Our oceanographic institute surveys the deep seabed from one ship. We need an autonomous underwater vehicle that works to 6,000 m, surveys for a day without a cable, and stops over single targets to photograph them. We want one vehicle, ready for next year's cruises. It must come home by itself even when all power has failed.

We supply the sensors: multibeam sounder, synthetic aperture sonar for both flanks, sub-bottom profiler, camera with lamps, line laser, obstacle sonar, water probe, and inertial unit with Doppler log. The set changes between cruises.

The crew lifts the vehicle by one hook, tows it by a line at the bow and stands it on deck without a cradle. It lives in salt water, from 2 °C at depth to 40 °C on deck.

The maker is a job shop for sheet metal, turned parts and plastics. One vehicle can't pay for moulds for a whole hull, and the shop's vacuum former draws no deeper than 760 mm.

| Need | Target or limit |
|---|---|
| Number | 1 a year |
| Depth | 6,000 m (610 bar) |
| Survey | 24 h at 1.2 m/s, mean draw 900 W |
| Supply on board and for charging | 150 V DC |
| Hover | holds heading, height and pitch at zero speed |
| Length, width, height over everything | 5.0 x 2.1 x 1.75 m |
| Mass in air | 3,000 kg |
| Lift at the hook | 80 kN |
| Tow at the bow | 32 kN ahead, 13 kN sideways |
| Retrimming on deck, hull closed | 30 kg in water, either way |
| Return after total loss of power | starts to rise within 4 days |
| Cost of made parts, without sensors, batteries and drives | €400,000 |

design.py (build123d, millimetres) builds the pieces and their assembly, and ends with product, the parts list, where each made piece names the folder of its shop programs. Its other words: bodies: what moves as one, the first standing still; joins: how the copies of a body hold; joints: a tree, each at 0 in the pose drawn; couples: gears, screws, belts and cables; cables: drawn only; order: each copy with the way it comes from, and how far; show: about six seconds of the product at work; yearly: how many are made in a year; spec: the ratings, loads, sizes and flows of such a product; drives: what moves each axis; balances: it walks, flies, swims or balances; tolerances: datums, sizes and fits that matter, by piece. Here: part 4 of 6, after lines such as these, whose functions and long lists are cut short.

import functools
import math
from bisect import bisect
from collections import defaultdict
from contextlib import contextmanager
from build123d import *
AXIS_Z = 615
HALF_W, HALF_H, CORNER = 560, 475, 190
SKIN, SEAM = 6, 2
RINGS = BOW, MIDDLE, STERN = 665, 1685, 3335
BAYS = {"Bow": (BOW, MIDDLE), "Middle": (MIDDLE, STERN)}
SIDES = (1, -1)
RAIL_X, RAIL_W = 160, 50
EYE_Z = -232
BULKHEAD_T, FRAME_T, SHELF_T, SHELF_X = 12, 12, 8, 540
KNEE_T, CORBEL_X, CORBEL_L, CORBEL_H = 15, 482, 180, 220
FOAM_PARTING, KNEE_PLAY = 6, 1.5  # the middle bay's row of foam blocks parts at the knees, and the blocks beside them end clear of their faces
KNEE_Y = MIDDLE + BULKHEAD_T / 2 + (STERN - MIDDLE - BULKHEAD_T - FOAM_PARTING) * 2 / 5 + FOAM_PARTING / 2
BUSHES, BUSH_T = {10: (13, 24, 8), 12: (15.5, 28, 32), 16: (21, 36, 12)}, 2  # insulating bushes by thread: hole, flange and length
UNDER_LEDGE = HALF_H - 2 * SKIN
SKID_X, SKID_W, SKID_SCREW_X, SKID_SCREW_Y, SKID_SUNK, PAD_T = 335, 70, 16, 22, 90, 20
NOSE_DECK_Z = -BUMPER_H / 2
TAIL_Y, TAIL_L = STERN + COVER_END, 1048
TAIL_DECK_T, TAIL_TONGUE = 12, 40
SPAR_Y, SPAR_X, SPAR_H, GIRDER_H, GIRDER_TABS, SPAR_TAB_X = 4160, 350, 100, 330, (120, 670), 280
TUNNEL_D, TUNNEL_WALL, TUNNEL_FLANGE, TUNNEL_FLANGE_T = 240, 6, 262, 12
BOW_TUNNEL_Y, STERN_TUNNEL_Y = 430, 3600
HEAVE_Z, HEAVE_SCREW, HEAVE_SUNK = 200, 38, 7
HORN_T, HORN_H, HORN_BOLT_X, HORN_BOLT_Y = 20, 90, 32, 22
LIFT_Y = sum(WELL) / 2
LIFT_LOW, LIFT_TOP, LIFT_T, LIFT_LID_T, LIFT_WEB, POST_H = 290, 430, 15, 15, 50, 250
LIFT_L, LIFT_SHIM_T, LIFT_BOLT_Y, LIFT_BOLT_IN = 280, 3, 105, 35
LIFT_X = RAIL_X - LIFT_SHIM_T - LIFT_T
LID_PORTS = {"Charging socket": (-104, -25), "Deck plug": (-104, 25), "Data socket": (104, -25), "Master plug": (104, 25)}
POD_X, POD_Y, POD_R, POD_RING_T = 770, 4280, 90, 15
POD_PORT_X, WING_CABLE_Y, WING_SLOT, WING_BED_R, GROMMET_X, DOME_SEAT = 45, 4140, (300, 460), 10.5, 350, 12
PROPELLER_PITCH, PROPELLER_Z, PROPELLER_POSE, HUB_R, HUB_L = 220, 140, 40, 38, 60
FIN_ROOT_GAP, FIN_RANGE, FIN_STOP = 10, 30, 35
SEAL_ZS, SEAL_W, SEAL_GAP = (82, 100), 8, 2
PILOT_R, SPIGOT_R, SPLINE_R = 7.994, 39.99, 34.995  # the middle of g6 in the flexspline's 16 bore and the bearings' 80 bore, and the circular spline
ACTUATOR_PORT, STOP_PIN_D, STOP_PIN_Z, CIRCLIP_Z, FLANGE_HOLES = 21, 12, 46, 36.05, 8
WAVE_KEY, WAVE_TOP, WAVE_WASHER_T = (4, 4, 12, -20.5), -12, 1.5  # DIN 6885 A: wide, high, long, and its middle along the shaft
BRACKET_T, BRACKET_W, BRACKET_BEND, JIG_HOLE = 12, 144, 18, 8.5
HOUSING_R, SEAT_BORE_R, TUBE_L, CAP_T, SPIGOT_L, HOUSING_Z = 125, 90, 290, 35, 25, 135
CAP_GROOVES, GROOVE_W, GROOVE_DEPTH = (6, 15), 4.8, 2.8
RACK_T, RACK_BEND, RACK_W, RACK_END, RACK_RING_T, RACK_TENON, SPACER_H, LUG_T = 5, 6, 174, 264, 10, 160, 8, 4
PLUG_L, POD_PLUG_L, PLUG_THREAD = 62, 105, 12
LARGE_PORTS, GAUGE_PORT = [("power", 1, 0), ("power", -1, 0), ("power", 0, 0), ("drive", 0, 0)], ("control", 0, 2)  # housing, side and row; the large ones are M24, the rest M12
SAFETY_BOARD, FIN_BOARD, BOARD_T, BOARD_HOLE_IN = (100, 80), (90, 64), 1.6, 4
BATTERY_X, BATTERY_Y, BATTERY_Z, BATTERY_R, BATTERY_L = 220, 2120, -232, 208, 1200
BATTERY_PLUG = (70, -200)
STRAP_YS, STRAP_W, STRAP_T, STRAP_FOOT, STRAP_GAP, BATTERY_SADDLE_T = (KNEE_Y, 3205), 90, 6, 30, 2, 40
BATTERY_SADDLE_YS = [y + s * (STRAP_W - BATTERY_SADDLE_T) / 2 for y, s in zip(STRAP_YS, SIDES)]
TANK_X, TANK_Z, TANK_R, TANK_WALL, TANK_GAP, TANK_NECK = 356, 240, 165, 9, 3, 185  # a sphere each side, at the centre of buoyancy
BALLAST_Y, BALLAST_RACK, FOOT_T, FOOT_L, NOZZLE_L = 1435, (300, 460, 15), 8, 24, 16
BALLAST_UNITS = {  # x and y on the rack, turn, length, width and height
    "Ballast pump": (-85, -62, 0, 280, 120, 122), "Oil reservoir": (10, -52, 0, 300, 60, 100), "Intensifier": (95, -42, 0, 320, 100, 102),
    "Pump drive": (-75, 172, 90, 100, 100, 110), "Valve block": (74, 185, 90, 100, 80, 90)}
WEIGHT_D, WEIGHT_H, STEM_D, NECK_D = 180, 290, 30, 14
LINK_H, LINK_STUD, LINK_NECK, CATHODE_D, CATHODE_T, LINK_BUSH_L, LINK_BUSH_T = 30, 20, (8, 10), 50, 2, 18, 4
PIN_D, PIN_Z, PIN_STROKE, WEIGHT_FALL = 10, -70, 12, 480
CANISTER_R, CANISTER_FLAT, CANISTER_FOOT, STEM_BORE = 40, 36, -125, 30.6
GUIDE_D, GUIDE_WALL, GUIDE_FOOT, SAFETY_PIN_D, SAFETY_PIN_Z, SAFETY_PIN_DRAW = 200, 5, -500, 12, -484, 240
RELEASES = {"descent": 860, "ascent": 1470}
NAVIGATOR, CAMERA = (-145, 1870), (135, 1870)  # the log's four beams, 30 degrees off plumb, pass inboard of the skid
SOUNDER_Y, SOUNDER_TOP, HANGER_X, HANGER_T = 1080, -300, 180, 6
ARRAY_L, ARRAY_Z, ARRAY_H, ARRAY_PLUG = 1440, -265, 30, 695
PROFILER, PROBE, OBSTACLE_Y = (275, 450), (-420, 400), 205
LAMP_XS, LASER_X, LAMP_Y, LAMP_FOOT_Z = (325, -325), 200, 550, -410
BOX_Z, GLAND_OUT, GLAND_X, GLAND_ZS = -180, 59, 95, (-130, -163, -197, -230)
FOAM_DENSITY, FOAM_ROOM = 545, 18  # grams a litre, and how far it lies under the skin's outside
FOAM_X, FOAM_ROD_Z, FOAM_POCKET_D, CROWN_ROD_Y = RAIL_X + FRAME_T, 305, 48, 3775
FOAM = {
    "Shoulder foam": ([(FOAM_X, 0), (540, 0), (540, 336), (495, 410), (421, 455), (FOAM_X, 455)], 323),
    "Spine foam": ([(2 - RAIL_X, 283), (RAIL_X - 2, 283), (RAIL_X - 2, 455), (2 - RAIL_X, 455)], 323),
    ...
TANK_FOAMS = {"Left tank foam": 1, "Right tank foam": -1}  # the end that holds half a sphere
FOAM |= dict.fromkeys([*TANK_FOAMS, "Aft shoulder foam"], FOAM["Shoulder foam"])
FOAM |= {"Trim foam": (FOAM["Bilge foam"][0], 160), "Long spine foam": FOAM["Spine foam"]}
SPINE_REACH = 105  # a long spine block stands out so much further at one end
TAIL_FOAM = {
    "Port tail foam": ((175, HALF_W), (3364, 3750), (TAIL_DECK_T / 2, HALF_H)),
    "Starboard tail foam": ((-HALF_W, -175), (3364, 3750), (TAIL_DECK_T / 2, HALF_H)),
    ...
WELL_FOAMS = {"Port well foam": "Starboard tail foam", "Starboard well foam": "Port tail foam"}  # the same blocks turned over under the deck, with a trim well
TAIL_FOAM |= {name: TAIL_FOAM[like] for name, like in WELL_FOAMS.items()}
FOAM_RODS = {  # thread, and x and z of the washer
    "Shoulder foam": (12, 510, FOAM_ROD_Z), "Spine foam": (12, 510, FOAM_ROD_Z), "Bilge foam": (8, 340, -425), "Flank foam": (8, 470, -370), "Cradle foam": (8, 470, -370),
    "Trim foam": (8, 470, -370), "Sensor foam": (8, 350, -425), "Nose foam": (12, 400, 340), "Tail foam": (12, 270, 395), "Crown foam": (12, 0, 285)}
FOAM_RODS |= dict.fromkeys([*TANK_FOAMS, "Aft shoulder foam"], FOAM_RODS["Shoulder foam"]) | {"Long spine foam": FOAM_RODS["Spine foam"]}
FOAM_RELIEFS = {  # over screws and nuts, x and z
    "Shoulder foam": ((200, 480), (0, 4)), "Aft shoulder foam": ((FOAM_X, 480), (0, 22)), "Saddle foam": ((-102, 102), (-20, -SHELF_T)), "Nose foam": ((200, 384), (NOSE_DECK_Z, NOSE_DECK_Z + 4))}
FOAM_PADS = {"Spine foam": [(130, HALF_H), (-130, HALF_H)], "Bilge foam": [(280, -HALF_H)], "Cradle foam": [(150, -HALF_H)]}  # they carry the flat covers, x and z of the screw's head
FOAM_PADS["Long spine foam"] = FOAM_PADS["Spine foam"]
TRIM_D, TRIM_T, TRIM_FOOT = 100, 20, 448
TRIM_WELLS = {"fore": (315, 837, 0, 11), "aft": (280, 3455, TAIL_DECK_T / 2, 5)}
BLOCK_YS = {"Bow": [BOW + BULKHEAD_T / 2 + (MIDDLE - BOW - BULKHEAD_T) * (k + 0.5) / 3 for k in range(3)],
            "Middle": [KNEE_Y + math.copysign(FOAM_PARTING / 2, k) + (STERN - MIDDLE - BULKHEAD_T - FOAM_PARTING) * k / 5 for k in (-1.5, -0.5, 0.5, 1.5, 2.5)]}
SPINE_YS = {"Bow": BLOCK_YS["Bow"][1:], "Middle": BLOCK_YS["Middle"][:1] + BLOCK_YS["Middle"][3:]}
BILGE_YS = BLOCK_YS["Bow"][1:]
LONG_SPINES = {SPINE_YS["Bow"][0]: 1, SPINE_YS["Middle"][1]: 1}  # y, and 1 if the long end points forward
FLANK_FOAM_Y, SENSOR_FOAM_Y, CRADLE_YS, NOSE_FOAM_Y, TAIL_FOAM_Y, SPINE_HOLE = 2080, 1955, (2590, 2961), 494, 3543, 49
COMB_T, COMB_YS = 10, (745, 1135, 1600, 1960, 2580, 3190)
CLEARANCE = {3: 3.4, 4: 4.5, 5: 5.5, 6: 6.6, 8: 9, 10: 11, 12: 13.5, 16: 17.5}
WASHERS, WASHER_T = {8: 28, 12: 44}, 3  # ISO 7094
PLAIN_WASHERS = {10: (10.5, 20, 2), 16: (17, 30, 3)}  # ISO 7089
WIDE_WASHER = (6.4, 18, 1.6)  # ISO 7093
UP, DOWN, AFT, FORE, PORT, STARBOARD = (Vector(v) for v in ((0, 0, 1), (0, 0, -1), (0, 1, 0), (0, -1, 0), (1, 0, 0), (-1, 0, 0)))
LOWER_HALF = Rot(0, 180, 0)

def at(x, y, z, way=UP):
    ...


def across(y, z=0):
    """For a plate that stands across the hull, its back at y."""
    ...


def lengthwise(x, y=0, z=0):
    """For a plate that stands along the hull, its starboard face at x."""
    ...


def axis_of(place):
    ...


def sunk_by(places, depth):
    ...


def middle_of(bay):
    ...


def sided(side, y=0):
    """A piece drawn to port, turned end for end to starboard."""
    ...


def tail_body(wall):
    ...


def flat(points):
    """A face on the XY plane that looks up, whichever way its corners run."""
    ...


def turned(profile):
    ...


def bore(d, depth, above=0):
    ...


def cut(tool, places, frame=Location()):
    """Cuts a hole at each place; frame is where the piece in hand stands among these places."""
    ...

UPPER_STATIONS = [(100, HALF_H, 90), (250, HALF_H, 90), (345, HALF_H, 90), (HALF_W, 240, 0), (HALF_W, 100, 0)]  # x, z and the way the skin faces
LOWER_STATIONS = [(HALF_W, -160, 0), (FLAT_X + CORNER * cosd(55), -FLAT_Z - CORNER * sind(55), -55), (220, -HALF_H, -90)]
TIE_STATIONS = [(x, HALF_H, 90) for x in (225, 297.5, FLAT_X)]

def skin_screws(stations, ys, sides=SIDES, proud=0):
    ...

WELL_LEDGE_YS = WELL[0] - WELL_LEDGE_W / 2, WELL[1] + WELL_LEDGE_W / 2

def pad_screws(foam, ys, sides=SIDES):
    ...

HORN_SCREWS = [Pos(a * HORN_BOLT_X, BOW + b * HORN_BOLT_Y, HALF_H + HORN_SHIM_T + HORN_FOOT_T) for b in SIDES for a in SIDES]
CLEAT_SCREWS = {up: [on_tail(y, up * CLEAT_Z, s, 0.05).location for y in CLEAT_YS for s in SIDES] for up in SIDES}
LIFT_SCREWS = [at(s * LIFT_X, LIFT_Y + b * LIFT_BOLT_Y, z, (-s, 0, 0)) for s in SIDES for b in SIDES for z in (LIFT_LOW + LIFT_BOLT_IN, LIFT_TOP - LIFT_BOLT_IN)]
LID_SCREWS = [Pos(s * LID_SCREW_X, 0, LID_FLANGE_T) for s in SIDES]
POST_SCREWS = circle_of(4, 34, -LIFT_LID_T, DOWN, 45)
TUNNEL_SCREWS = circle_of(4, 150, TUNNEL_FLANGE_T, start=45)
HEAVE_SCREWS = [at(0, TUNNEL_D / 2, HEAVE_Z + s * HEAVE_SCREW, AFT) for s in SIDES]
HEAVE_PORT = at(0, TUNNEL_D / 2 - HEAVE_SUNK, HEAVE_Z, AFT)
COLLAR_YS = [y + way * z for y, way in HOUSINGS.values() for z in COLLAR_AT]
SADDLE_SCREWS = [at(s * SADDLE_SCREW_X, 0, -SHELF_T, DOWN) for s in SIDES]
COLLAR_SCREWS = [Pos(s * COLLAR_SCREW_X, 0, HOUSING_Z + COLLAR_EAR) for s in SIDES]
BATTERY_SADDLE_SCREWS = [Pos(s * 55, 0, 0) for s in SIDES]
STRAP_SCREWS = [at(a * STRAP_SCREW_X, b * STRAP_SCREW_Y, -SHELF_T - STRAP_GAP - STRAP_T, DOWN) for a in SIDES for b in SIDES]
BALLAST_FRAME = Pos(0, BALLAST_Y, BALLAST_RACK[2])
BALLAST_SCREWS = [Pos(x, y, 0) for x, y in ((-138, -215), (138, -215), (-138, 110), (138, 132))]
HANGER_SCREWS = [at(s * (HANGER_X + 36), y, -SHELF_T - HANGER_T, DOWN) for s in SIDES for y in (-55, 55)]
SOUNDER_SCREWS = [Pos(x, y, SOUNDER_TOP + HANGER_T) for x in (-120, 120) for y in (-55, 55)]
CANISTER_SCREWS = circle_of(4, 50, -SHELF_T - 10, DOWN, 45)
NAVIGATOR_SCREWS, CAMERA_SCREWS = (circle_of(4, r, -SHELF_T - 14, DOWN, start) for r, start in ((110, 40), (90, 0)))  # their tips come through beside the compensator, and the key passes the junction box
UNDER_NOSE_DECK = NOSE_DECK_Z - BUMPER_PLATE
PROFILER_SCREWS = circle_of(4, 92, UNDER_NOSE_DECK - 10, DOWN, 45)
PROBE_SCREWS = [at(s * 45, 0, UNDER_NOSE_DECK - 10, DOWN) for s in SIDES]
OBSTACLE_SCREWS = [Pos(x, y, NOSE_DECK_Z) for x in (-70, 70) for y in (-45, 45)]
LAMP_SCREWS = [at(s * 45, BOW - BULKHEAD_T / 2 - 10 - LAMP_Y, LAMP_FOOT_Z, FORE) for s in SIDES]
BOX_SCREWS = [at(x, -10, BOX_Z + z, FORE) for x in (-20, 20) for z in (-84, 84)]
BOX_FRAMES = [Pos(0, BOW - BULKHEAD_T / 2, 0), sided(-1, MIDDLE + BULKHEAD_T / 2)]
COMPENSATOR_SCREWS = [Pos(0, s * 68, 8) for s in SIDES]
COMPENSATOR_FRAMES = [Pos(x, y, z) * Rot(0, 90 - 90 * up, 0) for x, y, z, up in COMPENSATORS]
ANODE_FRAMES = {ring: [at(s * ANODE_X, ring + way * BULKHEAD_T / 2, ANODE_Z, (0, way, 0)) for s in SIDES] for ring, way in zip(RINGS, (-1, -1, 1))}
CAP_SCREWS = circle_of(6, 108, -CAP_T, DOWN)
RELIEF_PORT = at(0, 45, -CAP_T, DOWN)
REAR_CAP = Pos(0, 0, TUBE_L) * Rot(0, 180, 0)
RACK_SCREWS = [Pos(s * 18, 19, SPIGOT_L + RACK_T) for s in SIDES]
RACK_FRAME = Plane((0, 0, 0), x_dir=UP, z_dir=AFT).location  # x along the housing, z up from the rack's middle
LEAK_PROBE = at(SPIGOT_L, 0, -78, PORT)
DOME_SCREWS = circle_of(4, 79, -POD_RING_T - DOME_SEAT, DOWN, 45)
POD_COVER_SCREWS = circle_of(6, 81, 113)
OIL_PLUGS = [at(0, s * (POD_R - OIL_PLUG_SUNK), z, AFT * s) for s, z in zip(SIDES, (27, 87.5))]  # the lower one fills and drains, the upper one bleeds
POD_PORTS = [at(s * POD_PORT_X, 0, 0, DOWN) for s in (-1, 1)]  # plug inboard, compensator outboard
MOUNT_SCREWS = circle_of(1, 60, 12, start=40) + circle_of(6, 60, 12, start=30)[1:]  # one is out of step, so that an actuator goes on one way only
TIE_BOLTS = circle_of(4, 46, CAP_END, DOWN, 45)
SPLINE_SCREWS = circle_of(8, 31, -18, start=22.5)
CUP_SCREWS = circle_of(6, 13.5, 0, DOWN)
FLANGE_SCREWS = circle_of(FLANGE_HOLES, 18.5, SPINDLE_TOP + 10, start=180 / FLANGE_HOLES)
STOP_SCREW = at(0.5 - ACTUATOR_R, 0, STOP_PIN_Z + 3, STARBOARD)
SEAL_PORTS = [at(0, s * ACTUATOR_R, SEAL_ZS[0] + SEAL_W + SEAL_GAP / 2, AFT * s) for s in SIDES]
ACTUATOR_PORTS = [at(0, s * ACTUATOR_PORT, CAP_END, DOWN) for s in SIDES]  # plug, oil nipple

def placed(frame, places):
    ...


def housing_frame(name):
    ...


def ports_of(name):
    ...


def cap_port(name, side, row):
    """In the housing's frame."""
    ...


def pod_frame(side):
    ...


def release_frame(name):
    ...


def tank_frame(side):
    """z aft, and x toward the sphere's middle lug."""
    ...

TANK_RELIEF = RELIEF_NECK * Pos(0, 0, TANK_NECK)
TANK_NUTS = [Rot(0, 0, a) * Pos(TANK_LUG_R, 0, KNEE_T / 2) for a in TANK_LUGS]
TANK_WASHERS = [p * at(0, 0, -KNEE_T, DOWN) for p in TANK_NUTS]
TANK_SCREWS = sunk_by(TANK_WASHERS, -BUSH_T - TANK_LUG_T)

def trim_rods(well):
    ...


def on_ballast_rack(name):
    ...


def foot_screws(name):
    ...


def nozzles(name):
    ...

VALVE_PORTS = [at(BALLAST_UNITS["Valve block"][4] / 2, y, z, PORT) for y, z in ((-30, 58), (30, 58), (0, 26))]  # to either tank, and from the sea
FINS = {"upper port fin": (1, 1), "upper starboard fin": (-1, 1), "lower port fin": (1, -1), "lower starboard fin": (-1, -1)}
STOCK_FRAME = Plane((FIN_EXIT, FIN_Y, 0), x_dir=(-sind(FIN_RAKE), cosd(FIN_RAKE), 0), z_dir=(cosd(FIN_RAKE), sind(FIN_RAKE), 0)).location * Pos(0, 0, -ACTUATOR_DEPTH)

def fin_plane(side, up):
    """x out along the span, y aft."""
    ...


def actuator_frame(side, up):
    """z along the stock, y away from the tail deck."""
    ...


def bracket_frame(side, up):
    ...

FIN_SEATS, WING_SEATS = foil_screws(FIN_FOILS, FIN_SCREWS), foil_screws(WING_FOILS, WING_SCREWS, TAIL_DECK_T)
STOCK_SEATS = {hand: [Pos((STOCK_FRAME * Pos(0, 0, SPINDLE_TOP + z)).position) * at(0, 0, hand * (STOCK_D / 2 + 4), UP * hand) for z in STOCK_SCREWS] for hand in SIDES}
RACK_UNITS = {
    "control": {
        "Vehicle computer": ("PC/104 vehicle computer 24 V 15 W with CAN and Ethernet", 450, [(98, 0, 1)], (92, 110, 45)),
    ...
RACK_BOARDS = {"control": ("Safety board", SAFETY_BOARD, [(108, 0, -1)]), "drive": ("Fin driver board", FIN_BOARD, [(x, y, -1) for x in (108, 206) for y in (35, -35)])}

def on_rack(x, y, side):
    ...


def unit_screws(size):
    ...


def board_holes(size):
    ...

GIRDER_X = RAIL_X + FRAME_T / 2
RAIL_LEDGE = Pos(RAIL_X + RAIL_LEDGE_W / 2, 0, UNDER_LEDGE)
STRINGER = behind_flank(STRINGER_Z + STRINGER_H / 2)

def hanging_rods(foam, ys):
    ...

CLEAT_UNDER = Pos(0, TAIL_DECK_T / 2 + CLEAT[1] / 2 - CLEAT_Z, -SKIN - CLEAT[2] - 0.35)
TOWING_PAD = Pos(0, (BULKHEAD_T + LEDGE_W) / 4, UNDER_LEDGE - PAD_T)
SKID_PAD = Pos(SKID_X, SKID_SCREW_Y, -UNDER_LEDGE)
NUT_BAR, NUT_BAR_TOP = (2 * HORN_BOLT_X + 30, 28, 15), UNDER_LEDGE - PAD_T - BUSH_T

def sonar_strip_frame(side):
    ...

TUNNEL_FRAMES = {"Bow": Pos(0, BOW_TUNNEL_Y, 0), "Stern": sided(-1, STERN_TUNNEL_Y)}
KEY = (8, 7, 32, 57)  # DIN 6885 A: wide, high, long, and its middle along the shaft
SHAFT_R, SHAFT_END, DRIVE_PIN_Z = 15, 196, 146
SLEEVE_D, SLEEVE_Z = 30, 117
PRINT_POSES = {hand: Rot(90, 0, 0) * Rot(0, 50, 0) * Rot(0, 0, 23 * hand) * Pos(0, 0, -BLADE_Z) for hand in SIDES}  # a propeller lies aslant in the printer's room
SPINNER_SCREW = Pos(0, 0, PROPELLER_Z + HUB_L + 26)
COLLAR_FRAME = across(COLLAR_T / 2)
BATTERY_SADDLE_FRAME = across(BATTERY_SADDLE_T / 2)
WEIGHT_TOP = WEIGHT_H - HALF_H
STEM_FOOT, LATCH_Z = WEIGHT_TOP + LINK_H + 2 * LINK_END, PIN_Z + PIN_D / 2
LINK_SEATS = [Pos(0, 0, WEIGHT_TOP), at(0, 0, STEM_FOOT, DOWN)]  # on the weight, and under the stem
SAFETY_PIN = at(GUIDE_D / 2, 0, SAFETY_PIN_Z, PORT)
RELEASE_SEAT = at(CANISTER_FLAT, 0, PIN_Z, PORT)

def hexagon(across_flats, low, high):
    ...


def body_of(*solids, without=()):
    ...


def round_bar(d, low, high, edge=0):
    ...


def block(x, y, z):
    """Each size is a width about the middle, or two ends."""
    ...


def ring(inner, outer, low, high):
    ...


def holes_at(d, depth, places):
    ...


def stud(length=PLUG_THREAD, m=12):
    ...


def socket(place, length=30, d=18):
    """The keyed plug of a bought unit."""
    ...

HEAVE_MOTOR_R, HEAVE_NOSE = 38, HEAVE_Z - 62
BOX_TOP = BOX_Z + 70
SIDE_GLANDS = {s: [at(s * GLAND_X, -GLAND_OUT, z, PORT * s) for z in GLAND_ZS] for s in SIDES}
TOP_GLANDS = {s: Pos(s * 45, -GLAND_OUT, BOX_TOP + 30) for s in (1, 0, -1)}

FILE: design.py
def junction_box():
    glands = [socket(p * Pos(0, 0, -30)) for p in (*SIDE_GLANDS[1], *SIDE_GLANDS[-1], *TOP_GLANDS.values())]
    return body_of(block(130, (-100, 0), (BOX_Z - 70, BOX_TOP)), block(64, (-10, 0), (BOX_Z - 95, BOX_Z + 95)), *glands, without=holes_at(CLEARANCE[6], 12, BOX_SCREWS))


OUTLETS = {s: at(s * 70, 0, 30, PORT * s) for s in SIDES}


def compensator():
    outlets = [p * round_bar(10, -20, 0) for p in OUTLETS.values()]
    return body_of(round_bar(110, 0, 170, 6), block(24, 156, (0, 8)), *outlets, without=holes_at(CLEARANCE[6], 10, COMPENSATOR_SCREWS))


RELEASE_L = 130


def release_actuator():
    """Along z from the canister's side."""
    return body_of(stud(m=16), hexagon(24, 0, 10), round_bar(44, 10, RELEASE_L, 2), socket(Pos(0, 0, RELEASE_L), 20), without=[round_bar(PIN_D + 0.1, -PLUG_THREAD, 30 + PIN_STROKE)])


def release_pin():
    return body_of(round_bar(PIN_D, NECK_D / 2 + 0.5 - CANISTER_FLAT, 30, 0.6))


def galvanic_link():
    """Lacquered but for its neck, which the two cathodes eat through at 1 mm a day."""
    neck, long = LINK_NECK
    ends = [solid for turn in (HERE, LOWER_HALF) for solid in (turn * hexagon(19, long / 2, LINK_H / 2), turn * round_bar(12, long / 2, LINK_H / 2 + LINK_STUD, 0.6))]
    return body_of(round_bar(neck, -LINK_H / 2, LINK_H / 2), *ends)


def link_bush():
    """Closed at its foot, it keeps the link off the steel, and so off the frame and its anodes."""
    return body_of(stud(LINK_BUSH_L, 20), hexagon(27, 0, LINK_BUSH_T), without=[round_bar(12, 2 - LINK_BUSH_L, LINK_BUSH_T)])


def safety_pin():
    return body_of(round_bar(SAFETY_PIN_D, -GUIDE_D - 12, 1, 1), round_bar(16, 0, 40, 2))


def rack_unit(size):
    long, wide, high = size
    return body_of(block(long, wide, (0, high)), block(long + 24, 16, (0, LUG_T)), without=holes_at(CLEARANCE[4], LUG_T, unit_screws(size)))


def along_unit(name):
    _, _, _, long, wide, high = BALLAST_UNITS[name]
    return at(0, -long / 2, high - wide / 2, AFT)


def ballast_unit(name, *without):
    """Pump and intensifier lie on their sides, the drive's bottle stands, and the rest are blocks; each has two feet."""
    _, _, _, long, wide, high = BALLAST_UNITS[name]
    case = (along_unit(name) * round_bar(wide, 0, long, 4) if name in ("Ballast pump", "Intensifier") else
            round_bar(wide, 0, high, 3) if name == "Pump drive" else block(wide, long, (0, high)))
    return body_of(case, block(FOOT_L, long + 2 * FOOT_L, (0, FOOT_T)), *(socket(p, NOZZLE_L) for p in nozzles(name)), without=[*holes_at(CLEARANCE[8], FOOT_T, foot_screws(name)), *without])


PUMP_AXIS = along_unit("Ballast pump")


def pump_case():
    return ballast_unit("Ballast pump", PUMP_AXIS * round_bar(16.1, 0, 200))


def pump_shaft():
    return body_of(PUMP_AXIS * round_bar(16, 0.5, 199.5))


def valve_block():
    return ballast_unit("Valve block", *holes_at(12, PLUG_THREAD + 4, VALVE_PORTS))


def heat_pad():
    """A channel on the rack's edge; the tube squeezes it."""
    return body_of(block((70, 240), (81, SEAT_BORE_R), 16) & at(0, 0, 0, PORT) * round_bar(2 * SEAT_BORE_R - 1.4, 0, TUBE_L), without=[block((0, TUBE_L), RACK_W, RACK_T)])


def board_spacer():
    return body_of(hexagon(5.5, 0, SPACER_H), round_bar(3, -RACK_T, 0), without=[round_bar(3, 2, SPACER_H)])


# The shop casts no syntactic foam: its maker supplies the modules pressure-tested, drilled and coated.
FOAM_FRAME = across(0)


def foam_rod(name):
    """Where the rod's washer sits, facing out."""
    _, x, z = FOAM_RODS[name]
    return at(x, 0, z, PORT if z == FOAM_ROD_Z else UP if z > 0 else DOWN)


def foam_bore(name):
    hole = FOAM_RODS[name][0] / 2 + 0.25
    return turned([(0, 100), (FOAM_POCKET_D / 2, 100), (FOAM_POCKET_D / 2, 0), (hole, 0), (hole, -700), (0, -700)])


def foam_pads(name):
    return placed(FOAM_FRAME.inverse(), pad_screws(name, [0], [1])) if name in FOAM_PADS else []


def tank_room():
    """Open inboard, so that the foam slides on over the sphere, its necks and lugs, and the nuts of the lifting point and the strap."""
    r = TANK_R + 2
    with BuildPart() as room:
        with BuildSketch(Plane.XY.offset(TANK_Z)):
            with BuildLine():
                Polyline((TANK_X + r, 0), (RAIL_X, 0), (RAIL_X, r), (TANK_X, r))
                RadiusArc((TANK_X, r), (TANK_X + r, 0), r)
            make_face()
        revolve(axis=Axis((0, 0, TANK_Z), PORT))
        add([block((RAIL_X, 275), 420, (65, 190)), block((RAIL_X, 206), 270, (300, 420)), block((RAIL_X, 480), 90, (-1, 108)), block((RAIL_X, 232), 90, (60, 402))])
    return room.part


def foam_block(name):
    section, length = FOAM[name]
    knees = [Pos(0, TANK_FOAMS[name] * (KNEE_Y - BLOCK_YS["Middle"][1]), 0)] if name in TANK_FOAMS else []
    with BuildPart() as module:
        extrude(Pos(0, 0, -length / 2) * flat(section), amount=length + SPINE_REACH * (name == "Long spine foam"))
        cut(block((0, HALF_W), KNEE_T + 2 * KNEE_PLAY, 2 * HALF_H), knees, FOAM_FRAME)
        chamfer(module.edges(), 8)  # room for the frame's weld beads
        if name in FOAM_RELIEFS:
            add(block(*FOAM_RELIEFS[name], length), mode=Mode.SUBTRACT)
        for pad in foam_pads(name):
            add(pad * ring(6, 30, -22, -SKIN))
        if name in FOAM_RODS:
            cut(foam_bore(name), [foam_rod(name)], FOAM_FRAME)
        if name in TANK_FOAMS:
            cut(tank_room(), knees, FOAM_FRAME)
        if name == "Sensor foam":
            cut(block((RAIL_X, HALF_W), 60, (ARRAY_Z - 25, ARRAY_Z + 35)), [Pos(0, s * length / 2, 0) for s in SIDES], FOAM_FRAME)  # for the side array's cable
        if name == "Trim foam":
            cut(bore(TRIM_D + 4, HALF_H), [Pos(TRIM_WELLS["fore"][0], 0, 0)], FOAM_FRAME)
        if name in ("Spine foam", "Long spine foam"):
            cut(bore(40, 500), [Pos(0, SPINE_HOLE, HALF_H)], FOAM_FRAME)
        if name in ("Cradle foam", "Saddle foam"):
            cut(bore(2 * BATTERY_R + 4, length, length), [at(s * BATTERY_X, 0, BATTERY_Z, AFT) for s in SIDES[:1 + (name == "Saddle foam")]], FOAM_FRAME)
    return module.part


def tail_foam(name):
    """Follows the fairing. The crown stands on a foot, and sits round the tunnel, slotted for the thruster's plug; the ridge bridges the pods' cables, and the quarters lie behind the actuators."""
    room = [sided(side, y) * foam_rod(rod) * foam_bore(rod) for rod, side, y in (("Tail foam", 1, TAIL_FOAM_Y), ("Tail foam", -1, TAIL_FOAM_Y), ("Crown foam", 1, CROWN_ROD_Y))]
    room += [Pos(0, STERN_TUNNEL_Y, 0) * round_bar(TUNNEL_D + 4, 0, HALF_H), block(40, (STERN, STERN_TUNNEL_Y), (0, HEAVE_Z + 55))]
    if name in WELL_FOAMS:
        room += [p * round_bar(TRIM_D + 4, -TAIL_DECK_T, HALF_H) for p in trim_rods("aft")]
    if name == "Ridge foam":
        room = [sided(side, SPAR_Y) * block((98, RAIL_X + 1), 800, (0, 80)) for side in SIDES]
    if "quarter" in name:
        room = [bracket_frame(side, 1) * block(1000, BRACKET_W + 32, (-10, HALF_H)) for side in SIDES]
    foot = [Pos(0, CROWN_ROD_Y, 0) * round_bar(70, TAIL_DECK_T / 2, 110)] * (name == "Crown foam")
    return body_of((Pos(0, TAIL_Y, 0) * tail_body(FOAM_ROOM)) & block(*TAIL_FOAM[name]), *foot, without=room)


def flexspline():
    return body_of(turned([(8, 4), (25.5, 4), (25.5, -29), (24.5, -29), (24.5, 0), (8, 0)]), without=holes_at(CLEARANCE[5], 4, CUP_SCREWS))


def circular_spline():
    return body_of(ring(52, 2 * SPLINE_R, -30, -18), without=holes_at(CLEARANCE[3], 12, [*SPLINE_SCREWS, Pos(31, 0, -18)]))


def wave_generator():
    slot = block((0, 7.8), WAVE_KEY[0] + 0.02, (-28, WAVE_TOP))
    return body_of(turned([(6.01, -28), (24.2, -28), (24.2, -19), (10, -19), (10, WAVE_TOP), (6.01, WAVE_TOP)]), without=[slot])


# ---- Assembly. Each call places copies and adds their step to the order; a way is the move, or the moves, that would take them out again.

PLACES, BODIES, JOINS, ORDER, SCREWS = defaultdict(list), defaultdict(list), [], [], {}
JOINTS, COUPLES, DRIVES = [], [], []
HERE, LIFTED = Location(), Pos(0, 0, AXIS_Z)
frames, steps = [LIFTED], [ORDER]


def listed(vector):
    return [round(c, 5) + 0.0 for c in vector]


def way_out(way):
    turn = lambda v: (frames[-1] * Pos(v)).position - frames[-1].position
    if isinstance(way, str):
        return {"in_place": way}
    if isinstance(way, list):
        return {"path": [listed(turn(v)) for v in way]}
    return {"from": listed(turn(way).normalized()), "travel": round(way.length)} if way else {}


@contextmanager
def within(frame):
    frames.append(frames[-1] * frame)
    yield
    frames.pop()


@contextmanager
def aside(name, way, words=None):
    steps.append([])
    yield
    built = steps.pop()
    steps[-1] += [{"group": name, "steps": built}, {"put": ["@" + name], **way_out(way), **(words or {})}]


def copy_of(name, place, body=None):
    PLACES[name].append(frames[-1] * place)
    copy = f"{name}-{len(PLACES[name])}"
    if body:
        BODIES[body].append(copy)
    return copy


def put(name, places=HERE, way=None, body=None, **joins):
    copies = [copy_of(name, p, body) for p in (places if isinstance(places, list) else [places])]
    JOINS.extend([copy, other, how] for copy in copies for how, others in joins.items() for other in (others if isinstance(others, list) else [others]))
    steps[-1].append({"put": copies, **way_out(way)})
    return copies if isinstance(places, list) else copies[0]


def put_unit(fixed, moving, place, way, body):
    copies = [copy_of(fixed, place), copy_of(moving, place, body)]
    steps[-1].append({"put": copies, **way_out(way)})
    return copies


def each(name, places, travel, body=None, then=None):
    """Copies that go in along their own axes, those of one direction in one step."""
    by_way = defaultdict(list)
    for p in places:
        by_way[tuple(listed(axis_of(p)))].append(p)
    return [copy for way, same in by_way.items() for copy in put(name, same, [Vector(way) * travel, then] if then else Vector(way) * travel, body)]


CAP, SUNK, BUTTON = ("Cap screw {}", "ISO4762"), ("Countersunk screw {}", "ISO10642"), ("Button screw {}", "ISO7380")
LOCKED = ("Cap screw {}, thread lock", "ISO4762")


def screws(kind, m, length, places, body=None, then=None, clear=60):
    name = kind[0].format(f"M{m}x{length}")
    SCREWS[name] = f"{kind[1]} M{m}x{length}"
    return each(name, places, length + (clear if then else 5), body, then)


def cover_screws(places):
    screws(BUTTON, 6, 16, places)


def fairing_screws(places):
    each("Wide washer", places, 20)
    cover_screws(sunk_by(places, -WIDE_WASHER[2]))


def insulated_nuts(m, places, travel=40, then=None):
    """A bush in each of the frame's holes, then washer and nut."""
    for name, high in (("Insulating bush", 0), ("Washer", BUSH_T), ("Lock nut", BUSH_T + PLAIN_WASHERS[m][2])):
        each(f"{name} M{m}", sunk_by(places, -high), travel, then=then)


def bearing(size, z, way, body, shaft):
    """Pressed on its shaft; the outer ring slides into its seat."""
    outer, inner = put_unit(f"Bearing {size} outer ring", f"Bearing {size} inner ring", Pos(0, 0, z), way, body)
    JOINS.append([inner, shaft, "press"])
    return outer


def joint(name, kind, axis=UP, place=HERE, **words):
    origin = (frames[-1] * place).position
    JOINTS.append({"name": name, "type": kind, "on": "frame", "moves": name, "at": listed(origin), "axis": listed((frames[-1] * place * Pos(axis)).position - origin), **words})


def drive(name, by, rated, peak, speed):
    DRIVES.append({"joint": name, "by": by, "rated": rated, "peak": peak, "speed": speed, "brake": False})


def weld_frame():
    heads = {MIDDLE: put("Middle bulkhead", across(MIDDLE + BULKHEAD_T / 2))}
    shelves = {bay: put(f"{bay} shelf", Pos(0, middle_of(bay), -SHELF_T), way * 100, weld=heads[MIDDLE]) for bay, way in zip(BAYS, (FORE, AFT))}
    girders = {bay: put(f"{bay} side frame", [lengthwise(x, middle_of(bay)) for x in (RAIL_X, -FOAM_X)], [way * 10, UP * 500], weld=[heads[MIDDLE], shelves[bay]]) for bay, way in zip(BAYS, (FORE, AFT))}
    for ring, name, bay, way in ((BOW, "Bow", "Bow", FORE), (STERN, "Stern", "Middle", AFT)):
        heads[ring] = put(f"{name} bulkhead", across(ring + BULKHEAD_T / 2), way * 100, weld=[shelves[bay], *girders[bay]])
    for side, girder in zip(SIDES, girders["Middle"]):
        put("Knee", sided(side, KNEE_Y) * across(KNEE_T / 2), UP * 500, weld=[girder, shelves["Middle"]])
        put("Corbel", lengthwise(side * (CORBEL_X + FRAME_T / 2) - FRAME_T / 2, STERN - BULKHEAD_T / 2, -SHELF_T), DOWN * 500, weld=[heads[STERN], shelves["Middle"]])
    pads = {(BOW, "Upper"): put("Towing pad", [sided(s, BOW) * TOWING_PAD for s in SIDES], UP * 100, weld=heads[BOW])}
    JOINS.extend([pads[BOW, "Upper"][0], girder, "weld"] for girder in girders["Bow"])
    facing = {BOW: 1, MIDDLE: 1, STERN: -1}
    for ring in (MIDDLE, STERN):
        pads[ring, "Lower"] = put("Skid pad", [sided(facing[ring], ring) * Pos(x, 0, 0) * SKID_PAD for x in (0, -2 * SKID_X)], DOWN * 100, weld=heads[ring])
    ledges, bands = {}, {}
    for ring in RINGS:
        for half, turn, way in (("Upper", HERE, UP), ("Lower", LOWER_HALF, DOWN)):
            place = sided(facing[ring] if half == "Lower" else 1, ring) * turn
            ledges[ring, half] = put(f"{half} ledge", place, way * 500, weld=[heads[ring], *pads.get((ring, half), [])])
            bands[ring, half] = put("Bow band" if (ring, half) == (BOW, "Upper") else f"{half} band", place, way * 500, weld=ledges[ring, half])
    for bay, ends in BAYS.items():
        tops = []
        for side, girder in zip(SIDES, girders[bay]):
            frame = sided(side, middle_of(bay))
            tops.append(put(f"{bay} rail ledge", frame * RAIL_LEDGE, UP * 50, weld=[girder, *(ledges[ring, "Upper"] for ring in ends)]))
            put(f"{bay} rail", frame * Pos(RAIL_X + RAIL_W / 2, 0, HALF_H - SKIN), UP * 50, weld=tops[-1])
            put(f"{bay} stringer", frame * STRINGER, PORT * side * 50, weld=[ledges[ring, "Lower"] for ring in ends])
    put("Well ledge", [Pos(0, y, UNDER_LEDGE) for y in WELL_LEDGE_YS], UP * 50, weld=tops)
    for ring in (BOW, STERN):
        for side in SIDES:
            put("Tag eye", sided(side, ring) * Pos(HALF_W, 0, 0) * across(6, EYE_Z), PORT * side * 60, weld=bands[ring, "Lower"])
    put("Weight guide", [release_frame(name) for name in RELEASES], DOWN * 100, weld=shelves["Bow"])

    def girder_places(ring, z, way, up):
        corners = [Vector(s * GIRDER_X, ring, z) + way * (BULKHEAD_T / 2) for s in SIDES]
        return [Plane(c, x_dir=way, z_dir=way.cross(up)).location * Pos(0, 0, -FRAME_T / 2) for c in corners]

    with aside("nose frame", FORE * 100):
        nose = put("Nose deck", Pos(0, 0, UNDER_NOSE_DECK), weld=heads[BOW])
        put("Gusset", girder_places(BOW, NOSE_DECK_Z, FORE, UP), UP * 50, weld=[heads[BOW], nose])
    with aside("tail frame", AFT * 100):
        tail = put("Tail deck", Pos(0, 0, -TAIL_DECK_T / 2), weld=heads[STERN])
        for up in SIDES:
            pair = put("Tail girder", girder_places(STERN, up * TAIL_DECK_T / 2, AFT, UP * up), UP * up * 50, weld=[heads[STERN], tail])
            put("Tail spar", Rot(0, 90 - 90 * up, 0) * across(SPAR_Y + FRAME_T, TAIL_DECK_T / 2), UP * up * 150, weld=[tail, *pair])
            put("Tail cleat", [p * Rot(0, 0, 90 - 90 * up) * CLEAT_UNDER for p in CLEAT_SCREWS[up]], UP * up * 100, weld=tail)
        for side, up in FINS.values():
            put("Fin bracket", bracket_frame(side, up), UP * up * 500, weld=tail)
        for side in SIDES:
            put("Pod ring", pod_frame(side) * Pos(0, 0, -POD_RING_T), PORT * side * 250, weld=tail)
    return shelves, girders, ledges


def fit_rack(name):
    tray = put(f"{name.capitalize()} rack", RACK_FRAME, UP * 300)
    screws(CAP, 5, 12, RACK_SCREWS)
    with within(RACK_FRAME):
        for unit, (_, _, spots, size) in RACK_UNITS[name].items():
            for spot in spots:
                with within(on_rack(*spot)):
                    put(unit, HERE, UP * 150)
                    screws(CAP, 4, 8, unit_screws(size))
        board_name, size, spots = RACK_BOARDS.get(name, (None, None, []))
        for spot in spots:
            with within(on_rack(*spot)):
                put("Board spacer", board_holes(size), UP * 150)
                put(board_name, Pos(0, 0, SPACER_H), UP * 150)
                screws(BUTTON, 3, 6, sunk_by(board_holes(size), -SPACER_H - BOARD_T))
        for side in SIDES:
            put("Heat pad", Rot(90 - 90 * side, 0, 0), AFT * side * 20, glue=tray)
    put("Rack ring", Pos(0, 0, RACK_END - RACK_RING_T), UP * 30, glue=tray)


def fit_cap(name, place, way):
    cap = put(name, place, way)
    for z in CAP_GROOVES:
        put("Housing O-ring", place * Pos(0, 0, z), axis_of(place) * 60)
    return cap


def fit_ballast():
    with within(BALLAST_FRAME):
        with aside("ballast units", [FORE * 100, UP * 600]):
            put("Ballast rack", Pos(0, 0, -BALLAST_RACK[2]))
            for name in BALLAST_UNITS:
                with within(on_ballast_rack(name)):
                    if name == "Ballast pump":
                        pump = put_unit(name, "Ballast pump shaft", HERE, UP * 150, "ballast pump")
                        joint("ballast pump", "hinge", place=PUMP_AXIS)
                        drive("ballast pump", pump, 6, 12, 3000 * 6)
                    else:
                        put(name, HERE, UP * 150)
                    screws(CAP, 8, 20, foot_screws(name))
                    if name == "Valve block":
                        each("Pipe union", VALVE_PORTS[:2], 20)
                        each("Inlet filter", VALVE_PORTS[2:], 20)
        screws(CAP, 8, 22, BALLAST_SCREWS)


def fit_tanks():
    for side in SIDES:
        with within(tank_frame(side)):
            with aside(f"ballast tank {SIDES.index(side) + 1}", STARBOARD * 400):
                tank = put("Ballast tank")
                each("Tank relief valve", [TANK_RELIEF], 20)
                put("Insulating washer", TANK_WASHERS, UP * 10, glue=tank)
            screws(CAP, 10, 45, TANK_SCREWS, then=STARBOARD * 600, clear=TANK_R + 20)
            insulated_nuts(10, TANK_NUTS, TANK_R + 50, STARBOARD * 600)


def fit_housings():
    """Each rack is wired to its port cap's connectors on the bench; then the tube slides over it."""
    for y in COLLAR_YS:
        with within(Pos(0, y, 0)):
            put("Housing saddle", COLLAR_FRAME, [AFT * 130, UP * 600] if WELL_LEDGE_YS[0] < y < WELL_LEDGE_YS[0] + 30 else UP * 600)
            screws(CAP, 10, 30, SADDLE_SCREWS)
    for y in BATTERY_SADDLE_YS:
        with within(Pos(0, y, 0)):
            put("Battery saddle", BATTERY_SADDLE_FRAME, DOWN * 600)
            screws(CAP, 10, 35, BATTERY_SADDLE_SCREWS)
    for name, slide in (("control", 70), ("power", 500), ("drive", 0)):
        with aside(f"{name} housing", [AFT * slide, UP * 600] if slide else UP * 600), within(housing_frame(name)):
            cap = fit_cap(f"{name.capitalize()} cap", HERE, None)
            for spot in ports_of(name):
                each("Large connector" if spot in LARGE_PORTS else "Depth gauge" if spot == GAUGE_PORT else "Connector", [cap_port(*spot)], 30)
            put("Leak probe", RACK_FRAME * LEAK_PROBE, UP * 30, glue=cap)
            fit_rack(name)
            put("Housing tube", HERE, UP * 300)
            screws(CAP, 8, 50, CAP_SCREWS)
            with aside(f"{name} rear cap", UP * 60):
                fit_cap("Rear cap", REAR_CAP, None)
                each("Relief valve", [REAR_CAP * RELIEF_PORT], 20)
            screws(CAP, 8, 50, placed(REAR_CAP, CAP_SCREWS))
    for y in COLLAR_YS:
        with within(Pos(0, y, 0)):
            put("Housing collar", COLLAR_FRAME, UP * 500)
            screws(CAP, 8, 50, COLLAR_SCREWS)
    with within(COMPENSATOR_FRAMES[0]):
        put("Compensator", HERE, UP * 600)
        screws(CAP, 6, 16, COMPENSATOR_SCREWS)


def fit_lifting_point():
    with aside("lifting point", UP * 300), within(Pos(0, LIFT_Y, 0)):
        lid = put("Lift lid", Pos(0, 0, LIFT_TOP - LIFT_LID_T))
        webs = put("Lift web", [across(s * (LIFT_WEB + LIFT_T / 2) + LIFT_T / 2, (LIFT_LOW + LIFT_TOP - LIFT_LID_T) / 2) for s in SIDES], DOWN * 150, weld=lid)
        for side in SIDES:
            put("Lift cheek", sided(side) * lengthwise(LIFT_X, 0, (LIFT_LOW + LIFT_TOP) / 2), PORT * side * 30, weld=[lid, *webs])
        with within(Pos(0, 0, LIFT_TOP)):
            for name, spot in LID_PORTS.items():
                with within(Pos(*spot)):
                    put(name, HERE, UP * 80)
                    screws(CAP, 5, 12, LID_SCREWS)
            with aside("lifting post", UP * 50):
                post = put("Lifting post")
                disc = put("Docking disc", Pos(0, 0, POST_H), UP * 30, weld=post)
                put("Lifting eye", lengthwise(-10, 0, POST_H + LIFT_T), UP * 30, weld=disc)
            screws(LOCKED, 16, 40, POST_SCREWS)
    put("Lift shim", [sided(side, LIFT_Y) * lengthwise(RAIL_X - LIFT_SHIM_T, 0, (LIFT_LOW + LIFT_TOP) / 2) for side in SIDES], UP * 300)
    screws(CAP, 16, 60, LIFT_SCREWS)
    insulated_nuts(16, [p * at(0, 0, LIFT_X - FOAM_X, DOWN) for p in LIFT_SCREWS])


def fit_nut_bars():
    for y, pad in zip((p.position.Y for p in HORN_SCREWS[::2]), ("Towing pad-1", "Towing pad-2")):
        way = [DOWN * 40, AFT * math.copysign(58, y - BOW), UP * 300]
        bushes = put("Insulating bush M12", [at(s * HORN_BOLT_X, y, UNDER_LEDGE - PAD_T, DOWN) for s in SIDES], way, glue=pad)
        put("Nut bar", Pos(0, y, NUT_BAR_TOP - NUT_BAR[2]), way, glue=bushes)


def fit_combs():
    for side, girders in zip(SIDES, zip(*GIRDERS.values())):
        for y in COMB_YS:
            put("Cable comb", sided(side, y) * across(COMB_T / 2), [PORT * side * -5, UP * 400], glue=girders[y > MIDDLE])
        put("Grommet", at(side * GROMMET_X, WING_CABLE_Y, 0, PORT * side), UP * 30, glue="Tail deck-1")


def fit_bulkheads():
    for frame in BOX_FRAMES:
        with within(frame):
            put("Junction box", HERE, [FORE * 70, DOWN * 600])
            screws(CAP, 6, 20, BOX_SCREWS, then=DOWN * 600, clear=110)
    for ring, places in ANODE_FRAMES.items():
        for place in places:
            put("Anode", place, [axis_of(place) * 70, DOWN * 200])
        screws(CAP, 8, 35, sunk_by(places, -25), then=DOWN * 200)


def fit_releases():
    for name in RELEASES:
        with within(release_frame(name)):
            put("Release canister", HERE, DOWN * 600)
            screws(LOCKED, 6, 16, CANISTER_SCREWS)
            actuator = put_unit("Release actuator", "Release pin", RELEASE_SEAT, [PORT * 100, DOWN * 600], f"{name} release")
            joint(f"{name} release", "slide", place=RELEASE_SEAT, range=[0, PIN_STROKE])
            drive(f"{name} release", actuator, 900, 1200, 12)


def hang_weights():
    """A jack raises each into its guide with the vehicle in its cradle and switched off. The safety pins are drawn at the water's edge."""
    for k, name in enumerate(RELEASES, 1):
        with within(release_frame(name)):
            with aside(f"{name} weight", DOWN * 600, {"aside": {f"Release pin-{k}": [PIN_STROKE, 0, 0]}}):
                put("Drop weight", HERE, None, f"{name} weight")
                lower, upper = ([("Link bush", seat), ("Link cathode", seat * Pos(0, 0, LINK_BUSH_T))] for seat in LINK_SEATS)
                for part, place in (*lower, ("Galvanic link", Pos(0, 0, (WEIGHT_TOP + STEM_FOOT) / 2)), *upper[::-1]):
                    put(part, place, UP * 30, f"{name} weight")
                stem = put("Weight stem", HERE, UP * 30, f"{name} weight")
            put("Safety pin", SAFETY_PIN, PORT * SAFETY_PIN_DRAW, f"{name} safety pin")
            joint(f"{name} safety pin", "slide", place=SAFETY_PIN, range=[0, SAFETY_PIN_DRAW], loose=True)
            joint(f"{name} weight", "slide", DOWN, Pos(0, 0, PIN_Z), range=[0, WEIGHT_FALL], after={f"{name} safety pin": SAFETY_PIN_DRAW, f"{name} release": PIN_STROKE},
                  comes_out=True, holds_by=[f"Release pin-{k}", stem])

def fit_belly():
    put("Saddle foam", [Pos(0, y, 0) * FOAM_FRAME for y in CRADLE_YS], DOWN * 600, glue=SHELVES["Middle"])
    for side in SIDES:
        toward = Vector(side * (BATTERY_PLUG[0] - BATTERY_X), 0, BATTERY_PLUG[1] - BATTERY_Z)
        put("Battery", Plane((side * BATTERY_X, BATTERY_Y, BATTERY_Z), x_dir=toward, z_dir=AFT).location, [DOWN * 15, FORE * 60, DOWN * 600])
    for y in STRAP_YS:
        with within(Pos(0, y, 0)):
            put("Battery strap", HERE, DOWN * 600)
            screws(CAP, 10, 35, STRAP_SCREWS)
            insulated_nuts(10, [Pos(p.position.X, p.position.Y, 0) for p in STRAP_SCREWS])
    with within(Pos(0, SOUNDER_Y, 0)):
        with aside("multibeam", DOWN * 600):
            put("Sounder hanger")
            put("Multibeam sounder", HERE, DOWN * 50)
            screws(CAP, 8, 25, SOUNDER_SCREWS)
        screws(CAP, 8, 14, HANGER_SCREWS)
    for name, spot, holes in (("Navigator", NAVIGATOR, NAVIGATOR_SCREWS), ("Camera", CAMERA, CAMERA_SCREWS)):
        with within(Pos(*spot)):
            put(name, HERE, [DOWN * 40, AFT * 30, DOWN * 600])
            screws(CAP, 8, 22, holes)


def fit_nose():
    for name, spot, holes in (("Sub-bottom profiler", PROFILER, PROFILER_SCREWS), ("Water probe", PROBE, PROBE_SCREWS)):
        with within(Pos(*spot)):
            put(name, HERE, DOWN * 600)
            screws(CAP, 6, 16, holes)
    for x, name in (*((x, "Lamp") for x in LAMP_XS), (LASER_X, "Laser profiler")):
        with within(Pos(x, LAMP_Y, 0)):
            put(name, HERE, [FORE * 60, DOWN * 200])
            screws(CAP, 6, 20, LAMP_SCREWS)
    with within(Pos(0, OBSTACLE_Y, 0)):
        sonar = put("Obstacle sonar", HERE, DOWN * 500)
        screws(CAP, 8, 25, OBSTACLE_SCREWS)
        put("Sonar strip", [sonar_strip_frame(side) for side in SIDES], FORE * 100, glue=sonar)


def fit_tunnel(which, deck):
    name = f"{which.lower()} heave propeller"
    with within(TUNNEL_FRAMES[which]):
        with aside(f"{which.lower()} tunnel", UP * 1000):
            tube = put(f"{which} tunnel")
            put("Tunnel flange", Pos(0, 0, deck), DOWN * 500, glue=tube)
            thruster = put_unit("Heave thruster", "Heave propeller", HERE, UP * 450, name)
            screws(LOCKED, 6, 16, HEAVE_SCREWS)
        screws(CAP, 6, 18, sunk_by(TUNNEL_SCREWS, -deck))
        each("Heave connector", [HEAVE_PORT], 400, then=UP * 400)
        joint(name, "hinge", place=Pos(0, 0, HEAVE_NOSE))
        drive(name, thruster, 5, 9, 1800 * 6)


def rod_ends(m, places):
    each(f"Foam washer M{m}", places, 40)
    each(f"Lock nut M{m}", sunk_by(places, -WASHER_T), 40)


def rod(name):
    return "Rod M{}x{}".format(*RODS[name])


def shoulder_foam(side, y):
    _, ahead, behind, _, last = BLOCK_YS["Middle"]
    return {ahead: list(TANK_FOAMS)[side < 0], behind: list(TANK_FOAMS)[side > 0], last: "Aft shoulder foam"}.get(y, "Shoulder foam")


def fit_foam():
    def blocks(name, ys, first, last, way):
        """The end blocks go in at the middle and slide under the ledges."""
        for y in sorted(ys, key=lambda y: -abs(y - (first + last) / 2)):
            under = 70 if y - FOAM[name][1] / 2 < first + 64 else -70 if y + FOAM[name][1] / 2 > last - 64 else 0
            for side in [LONG_SPINES.get(y, 1)] if name == "Spine foam" else SIDES:
                kind = shoulder_foam(side, y) if name == "Shoulder foam" else "Long spine foam" if name == "Spine foam" and y in LONG_SPINES else name
                put(kind, sided(side, y) * FOAM_FRAME, [AFT * under, way(side)] if under else way(side))

    def seats(name, ys):
        return [sided(side, y) * foam_rod(name) for y in ys for side in SIDES]

    def hang(name, ys):
        """From rods that are screwed into the shelf with thread lock, which cures before their nuts go on."""
        each(rod(name), hanging_rods(name, ys), -30)
        rod_ends(8, seats(name, ys))

    blocks("Bilge foam", BILGE_YS, *BAYS["Bow"], lambda side: DOWN * 600)
    hang("Bilge foam", BILGE_YS)
    for name, y, bay in (("Trim foam", TRIM_WELLS["fore"][1], "Bow"), ("Sensor foam", SENSOR_FOAM_Y, "Middle")):
        blocks(name, [y], *BAYS[bay], lambda side: DOWN * 600)
        hang(name, [y])
    blocks("Flank foam", [FLANK_FOAM_Y], *BAYS["Middle"], lambda side: DOWN * 600)
    blocks("Cradle foam", CRADLE_YS, *BAYS["Middle"], lambda side: DOWN * 600)
    hang("Flank foam", [FLANK_FOAM_Y, *CRADLE_YS])
    put("Nose foam", [sided(side, NOSE_FOAM_Y) * FOAM_FRAME for side in SIDES], FORE * 700)
    tops = seats("Nose foam", [NOSE_FOAM_Y])
    each(rod("Nose foam"), sunk_by(tops, -20), 450)
    rod_ends(12, tops + [at(p.position.X, p.position.Y, UNDER_NOSE_DECK, DOWN) for p in tops])
    for bay in BAYS:
        blocks("Spine foam", SPINE_YS[bay], *BAYS[bay], lambda side: UP * 250)
        blocks("Shoulder foam", BLOCK_YS[bay], *BAYS[bay], lambda side: PORT * side * 450)
        each(rod("Shoulder foam"), [at(RODS["Shoulder foam"][1] / 2, y, FOAM_ROD_Z, PORT) for y in BLOCK_YS[bay]], 1100)
        rod_ends(12, seats("Shoulder foam", BLOCK_YS[bay]))
    for turn in (HERE, LOWER_HALF):
        with within(turn):
            for name in WELL_FOAMS.values() if turn is HERE else WELL_FOAMS:
                put(name, HERE, [AFT * 40, UP * 500])
            put("Crown foam", HERE, UP * 500)
            for name in ("Tip foam", "Port quarter foam", "Starboard quarter foam"):
                put(name, HERE, UP * 300, glue="Tail deck-1")
    put("Ridge foam", HERE, UP * 400, glue="Tail deck-1")
    for name, girder in (("Port keel foam", "Tail girder-3"), ("Starboard keel foam", "Tail girder-4")):
        put(name, LOWER_HALF, DOWN * 400, glue=girder)
    for name, tops in (("Tail foam", seats("Tail foam", [TAIL_FOAM_Y])), ("Crown foam", seats("Crown foam", [CROWN_ROD_Y])[:1])):
        each(rod(name), sunk_by(tops, -20), RODS[name][1] + 50)
        rod_ends(12, tops + placed(LOWER_HALF, tops))


def fit_trim_weights():
    """From below, with all covers on: a thin nut locks each rod to the shelf or deck, and the discs are clamped between two nuts at its lower end"""
    for (well, (*_, count)), plate in zip(TRIM_WELLS.items(), (SHELF_T, TAIL_DECK_T)):
        tops = trim_rods(well)
        each(rod("Trim weight"), tops, -30)
        put("Thin nut M8", [p * at(0, 0, -plate, DOWN) for p in tops], DOWN * 600)
        foot, head = ([p * Pos(0, 0, k * TRIM_T - TRIM_FOOT) for p in tops] for k in (0, count))
        put("Lock nut M8", head, DOWN * 600)
        for k in range(count):
            put("Trim weight", sunk_by(head, (k + 1) * TRIM_T), DOWN * 600)
        rod_ends(8, [p * LOWER_HALF for p in foot])


RODS = {"Shoulder foam": (12, 1060), "Bilge foam": (8, 445), "Sensor foam": (8, 445), "Flank foam": (8, 390), "Trim foam": (8, 390),
        "Nose foam": (12, 412), "Tail foam": (12, 830), "Crown foam": (12, 610), "Trim weight": (8, 465)}


def fit_actuator(name, side, up):
    rotor_body = f"{name} motor"
    stock_frame = actuator_frame(side, up).inverse() * fin_plane(side, up) * STOCK_FRAME
    pin_in_window = min((stock_frame * Rot(0, 0, (k + 0.5) * 360 / FLANGE_HOLES) for k in range(FLANGE_HOLES)), key=lambda f: Plane(f).x_dir.get_angle(PORT))
    with within(actuator_frame(side, up)):
        with aside(f"{name} actuator", UP * 400):
            housing = put("Bearing housing")
            with aside(f"{name} spindle", DOWN * 120), within(pin_in_window):
                spindle = put("Spindle", HERE, None, name)
                bearing("6010", 20, UP * 100, name, spindle)
                put("Circlip", Pos(0, 0, CIRCLIP_Z), "opened", name)
                put("Stop pin", at(11, 0, STOP_PIN_Z, PORT), PORT * 40, name, press=spindle)
                put("Stop ring", pin_in_window.inverse(), UP * 80)
                bearing("6010", 62, UP * 60, name, spindle)
                put("Encoder ring", HERE, DOWN * 20, name, glue=spindle)
                cup = put("Flexspline", HERE, DOWN * 20, name)
                screws(LOCKED, 5, 12, CUP_SCREWS, name)
            each("Set screw, thread lock", [STOP_SCREW], 25)
            for z, lip in zip(SEAL_ZS, (UP, DOWN)):
                put("Stock seal", at(0, 0, z, lip), UP * 40, press=housing)
            each("Port screw, thread seal", sunk_by(SEAL_PORTS, 0.5), 20)
            with aside(f"{name} motor", DOWN * 60):
                case = put("Motor housing")
                put("Motor housing O-ring", Pos(0, 0, 7.8), UP * 30)
                with aside(f"{name} rotor", DOWN * 100):
                    shaft = put("Rotor shaft", HERE, None, rotor_body)
                    rotor = put("Fin motor rotor", HERE, DOWN * 50, rotor_body, glue=shaft)
                    rear = bearing("6001", -92, DOWN * 20, rotor_body, shaft)
                    JOINS.append([bearing("6001", -45, UP * 40, rotor_body, shaft), case, "glue"])
                    put("Wave generator spacer", Pos(0, 0, -37), UP * 30, rotor_body)
                    put("Wave generator key", Plane((3.5, 0, WAVE_KEY[3]), x_dir=UP, z_dir=PORT).location, PORT * 20, rotor_body)
                stator = put("Fin motor stator", HERE, DOWN * 60, glue=case)
                wave = put("Wave generator", HERE, UP * 60, rotor_body)
                put("End washer", Pos(0, 0, WAVE_TOP), UP * 40, rotor_body)
                screws(LOCKED, 4, 10, [Pos(0, 0, WAVE_TOP + WAVE_WASHER_T)], rotor_body)
                put("Circular spline", HERE, UP * 60)
                screws(LOCKED, 3, 20, SPLINE_SCREWS)
                put("Encoder head", HERE, UP * 30, glue=case)
            with aside(f"{name} cap", DOWN * 30):
                put("Actuator cap", glue=rear)
                put("Actuator cap O-ring", Pos(0, 0, -90.2), UP * 20)
                each("Connector", ACTUATOR_PORTS[:1], 20)
                each("Hose nipple", ACTUATOR_PORTS[1:], 20)
            screws(CAP, 5, 120, TIE_BOLTS)
        screws(LOCKED, 6, 22, MOUNT_SCREWS)
        joint(name, "hinge", range=[-FIN_RANGE, FIN_RANGE])
        joint(rotor_body, "hinge")
    COUPLES.append({"follows": rotor_body, "drive": name, "ratio": -100, "between": [wave, cup], "unit": True})
    drive(name, [stator, rotor], 40, 82, 20)


def fit_fin(name, side, up):
    with within(fin_plane(side, up)):
        with within(STOCK_FRAME):
            put("Fin stock", HERE, UP * 60, name)
            screws(LOCKED, 6, 20, FLANGE_SCREWS, name)
        put("Tapped fin half", HERE, DOWN * 30, name)
        put("Fin half", HERE, UP * 30, name)
        screws(LOCKED, 6, 16, STOCK_SEATS[1] + STOCK_SEATS[-1], name)
        for seat, length in FIN_SEATS:
            screws(CAP, 6, length, [seat], name)


def fit_pod(side):
    hand = "Port" if side > 0 else "Starboard"
    name = f"{hand.lower()} propeller"
    with within(Rot(0, 90 - 90 * side, 0)):
        put("Tapped wing half", Pos(0, 0, -TAIL_DECK_T / 2), DOWN * 40)
        put("Wing half", Pos(0, 0, TAIL_DECK_T / 2), UP * 40)
        for seat, length in WING_SEATS:
            screws(CAP, 6, length, sunk_by([seat], -TAIL_DECK_T / 2))
    pose = Rot(0, 0, side * PROPELLER_POSE)
    with within(pod_frame(side)):
        with aside(f"{hand.lower()} dome", PORT * 250):
            dome = put("Pod dome")
            put("Spacer sleeve", DOME_SCREWS, UP * 30, glue=dome)
        with aside(f"{hand.lower()} thruster", UP * 250):
            can = put("Motor can")
            each("Pod connector", POD_PORTS[:1], 20)
            each("Pod compensator", POD_PORTS[1:], 20)
            each("Oil plug", OIL_PLUGS, 25)
            stator = put("Thruster stator", HERE, UP * 100, glue=can)
            with aside(f"{hand.lower()} rotor", UP * 120), within(pose):
                shaft = put("Propeller shaft", HERE, None, name)
                put("Rotor key", Plane((SHAFT_R - 4, 0, KEY[3]), x_dir=UP, z_dir=PORT).location, PORT * 20, name)
                rotor = put("Thruster rotor", HERE, DOWN * 90, name, glue=shaft)
                JOINS.append([bearing("6005", 10, DOWN * 30, name, shaft), can, "glue"])
                rear = [bearing("6005", z, UP * 120, name, shaft) for z in (93, 105)]
                put("Seal sleeve", Pos(0, 0, SLEEVE_Z), UP * 100, name, glue=shaft)
            with aside(f"{hand.lower()} motor cover", UP * 120):
                cover = put("Motor cover", glue=rear)
                put("Shaft seal", Pos(0, 0, 130), UP * 20, press=cover)
                put("Motor cover O-ring", Pos(0, 0, 99.3), DOWN * 20)
            screws(LOCKED, 6, 20, POD_COVER_SCREWS)
            with within(pose):
                put("Drive pin", at(-25, 0, DRIVE_PIN_Z, PORT), PORT * 120, name, press=shaft)
                put(f"{hand} propeller", PRINT_POSES[-side].inverse(), UP * 80, name)
            put("Spinner", HERE, UP * 30, name)
            each("Spinner screw, thread lock", [SPINNER_SCREW], 55, name)
        screws(LOCKED, 8, 40, DOME_SCREWS)
        joint(name, "hinge")
    drive(name, [stator, rotor], 14, 25, 1100 * 6)


def fit_shims(places, ring):
    """They fill the gap that a fairing's draft leaves over the flats of the ledge."""
    for place in (p for p in places if min(abs(axis_of(p).X), abs(axis_of(p).Z)) < 0.1):
        on_ledge = min(skin_screws(UPPER_STATIONS + TIE_STATIONS + LOWER_STATIONS, [place.position.Y], proud=-SKIN), key=lambda p: (p.position - place.position).length)
        put("Shim", on_ledge, axis_of(place) * 20, glue=LEDGES[ring, "Upper" if place.position.Z > 0 else "Lower"])
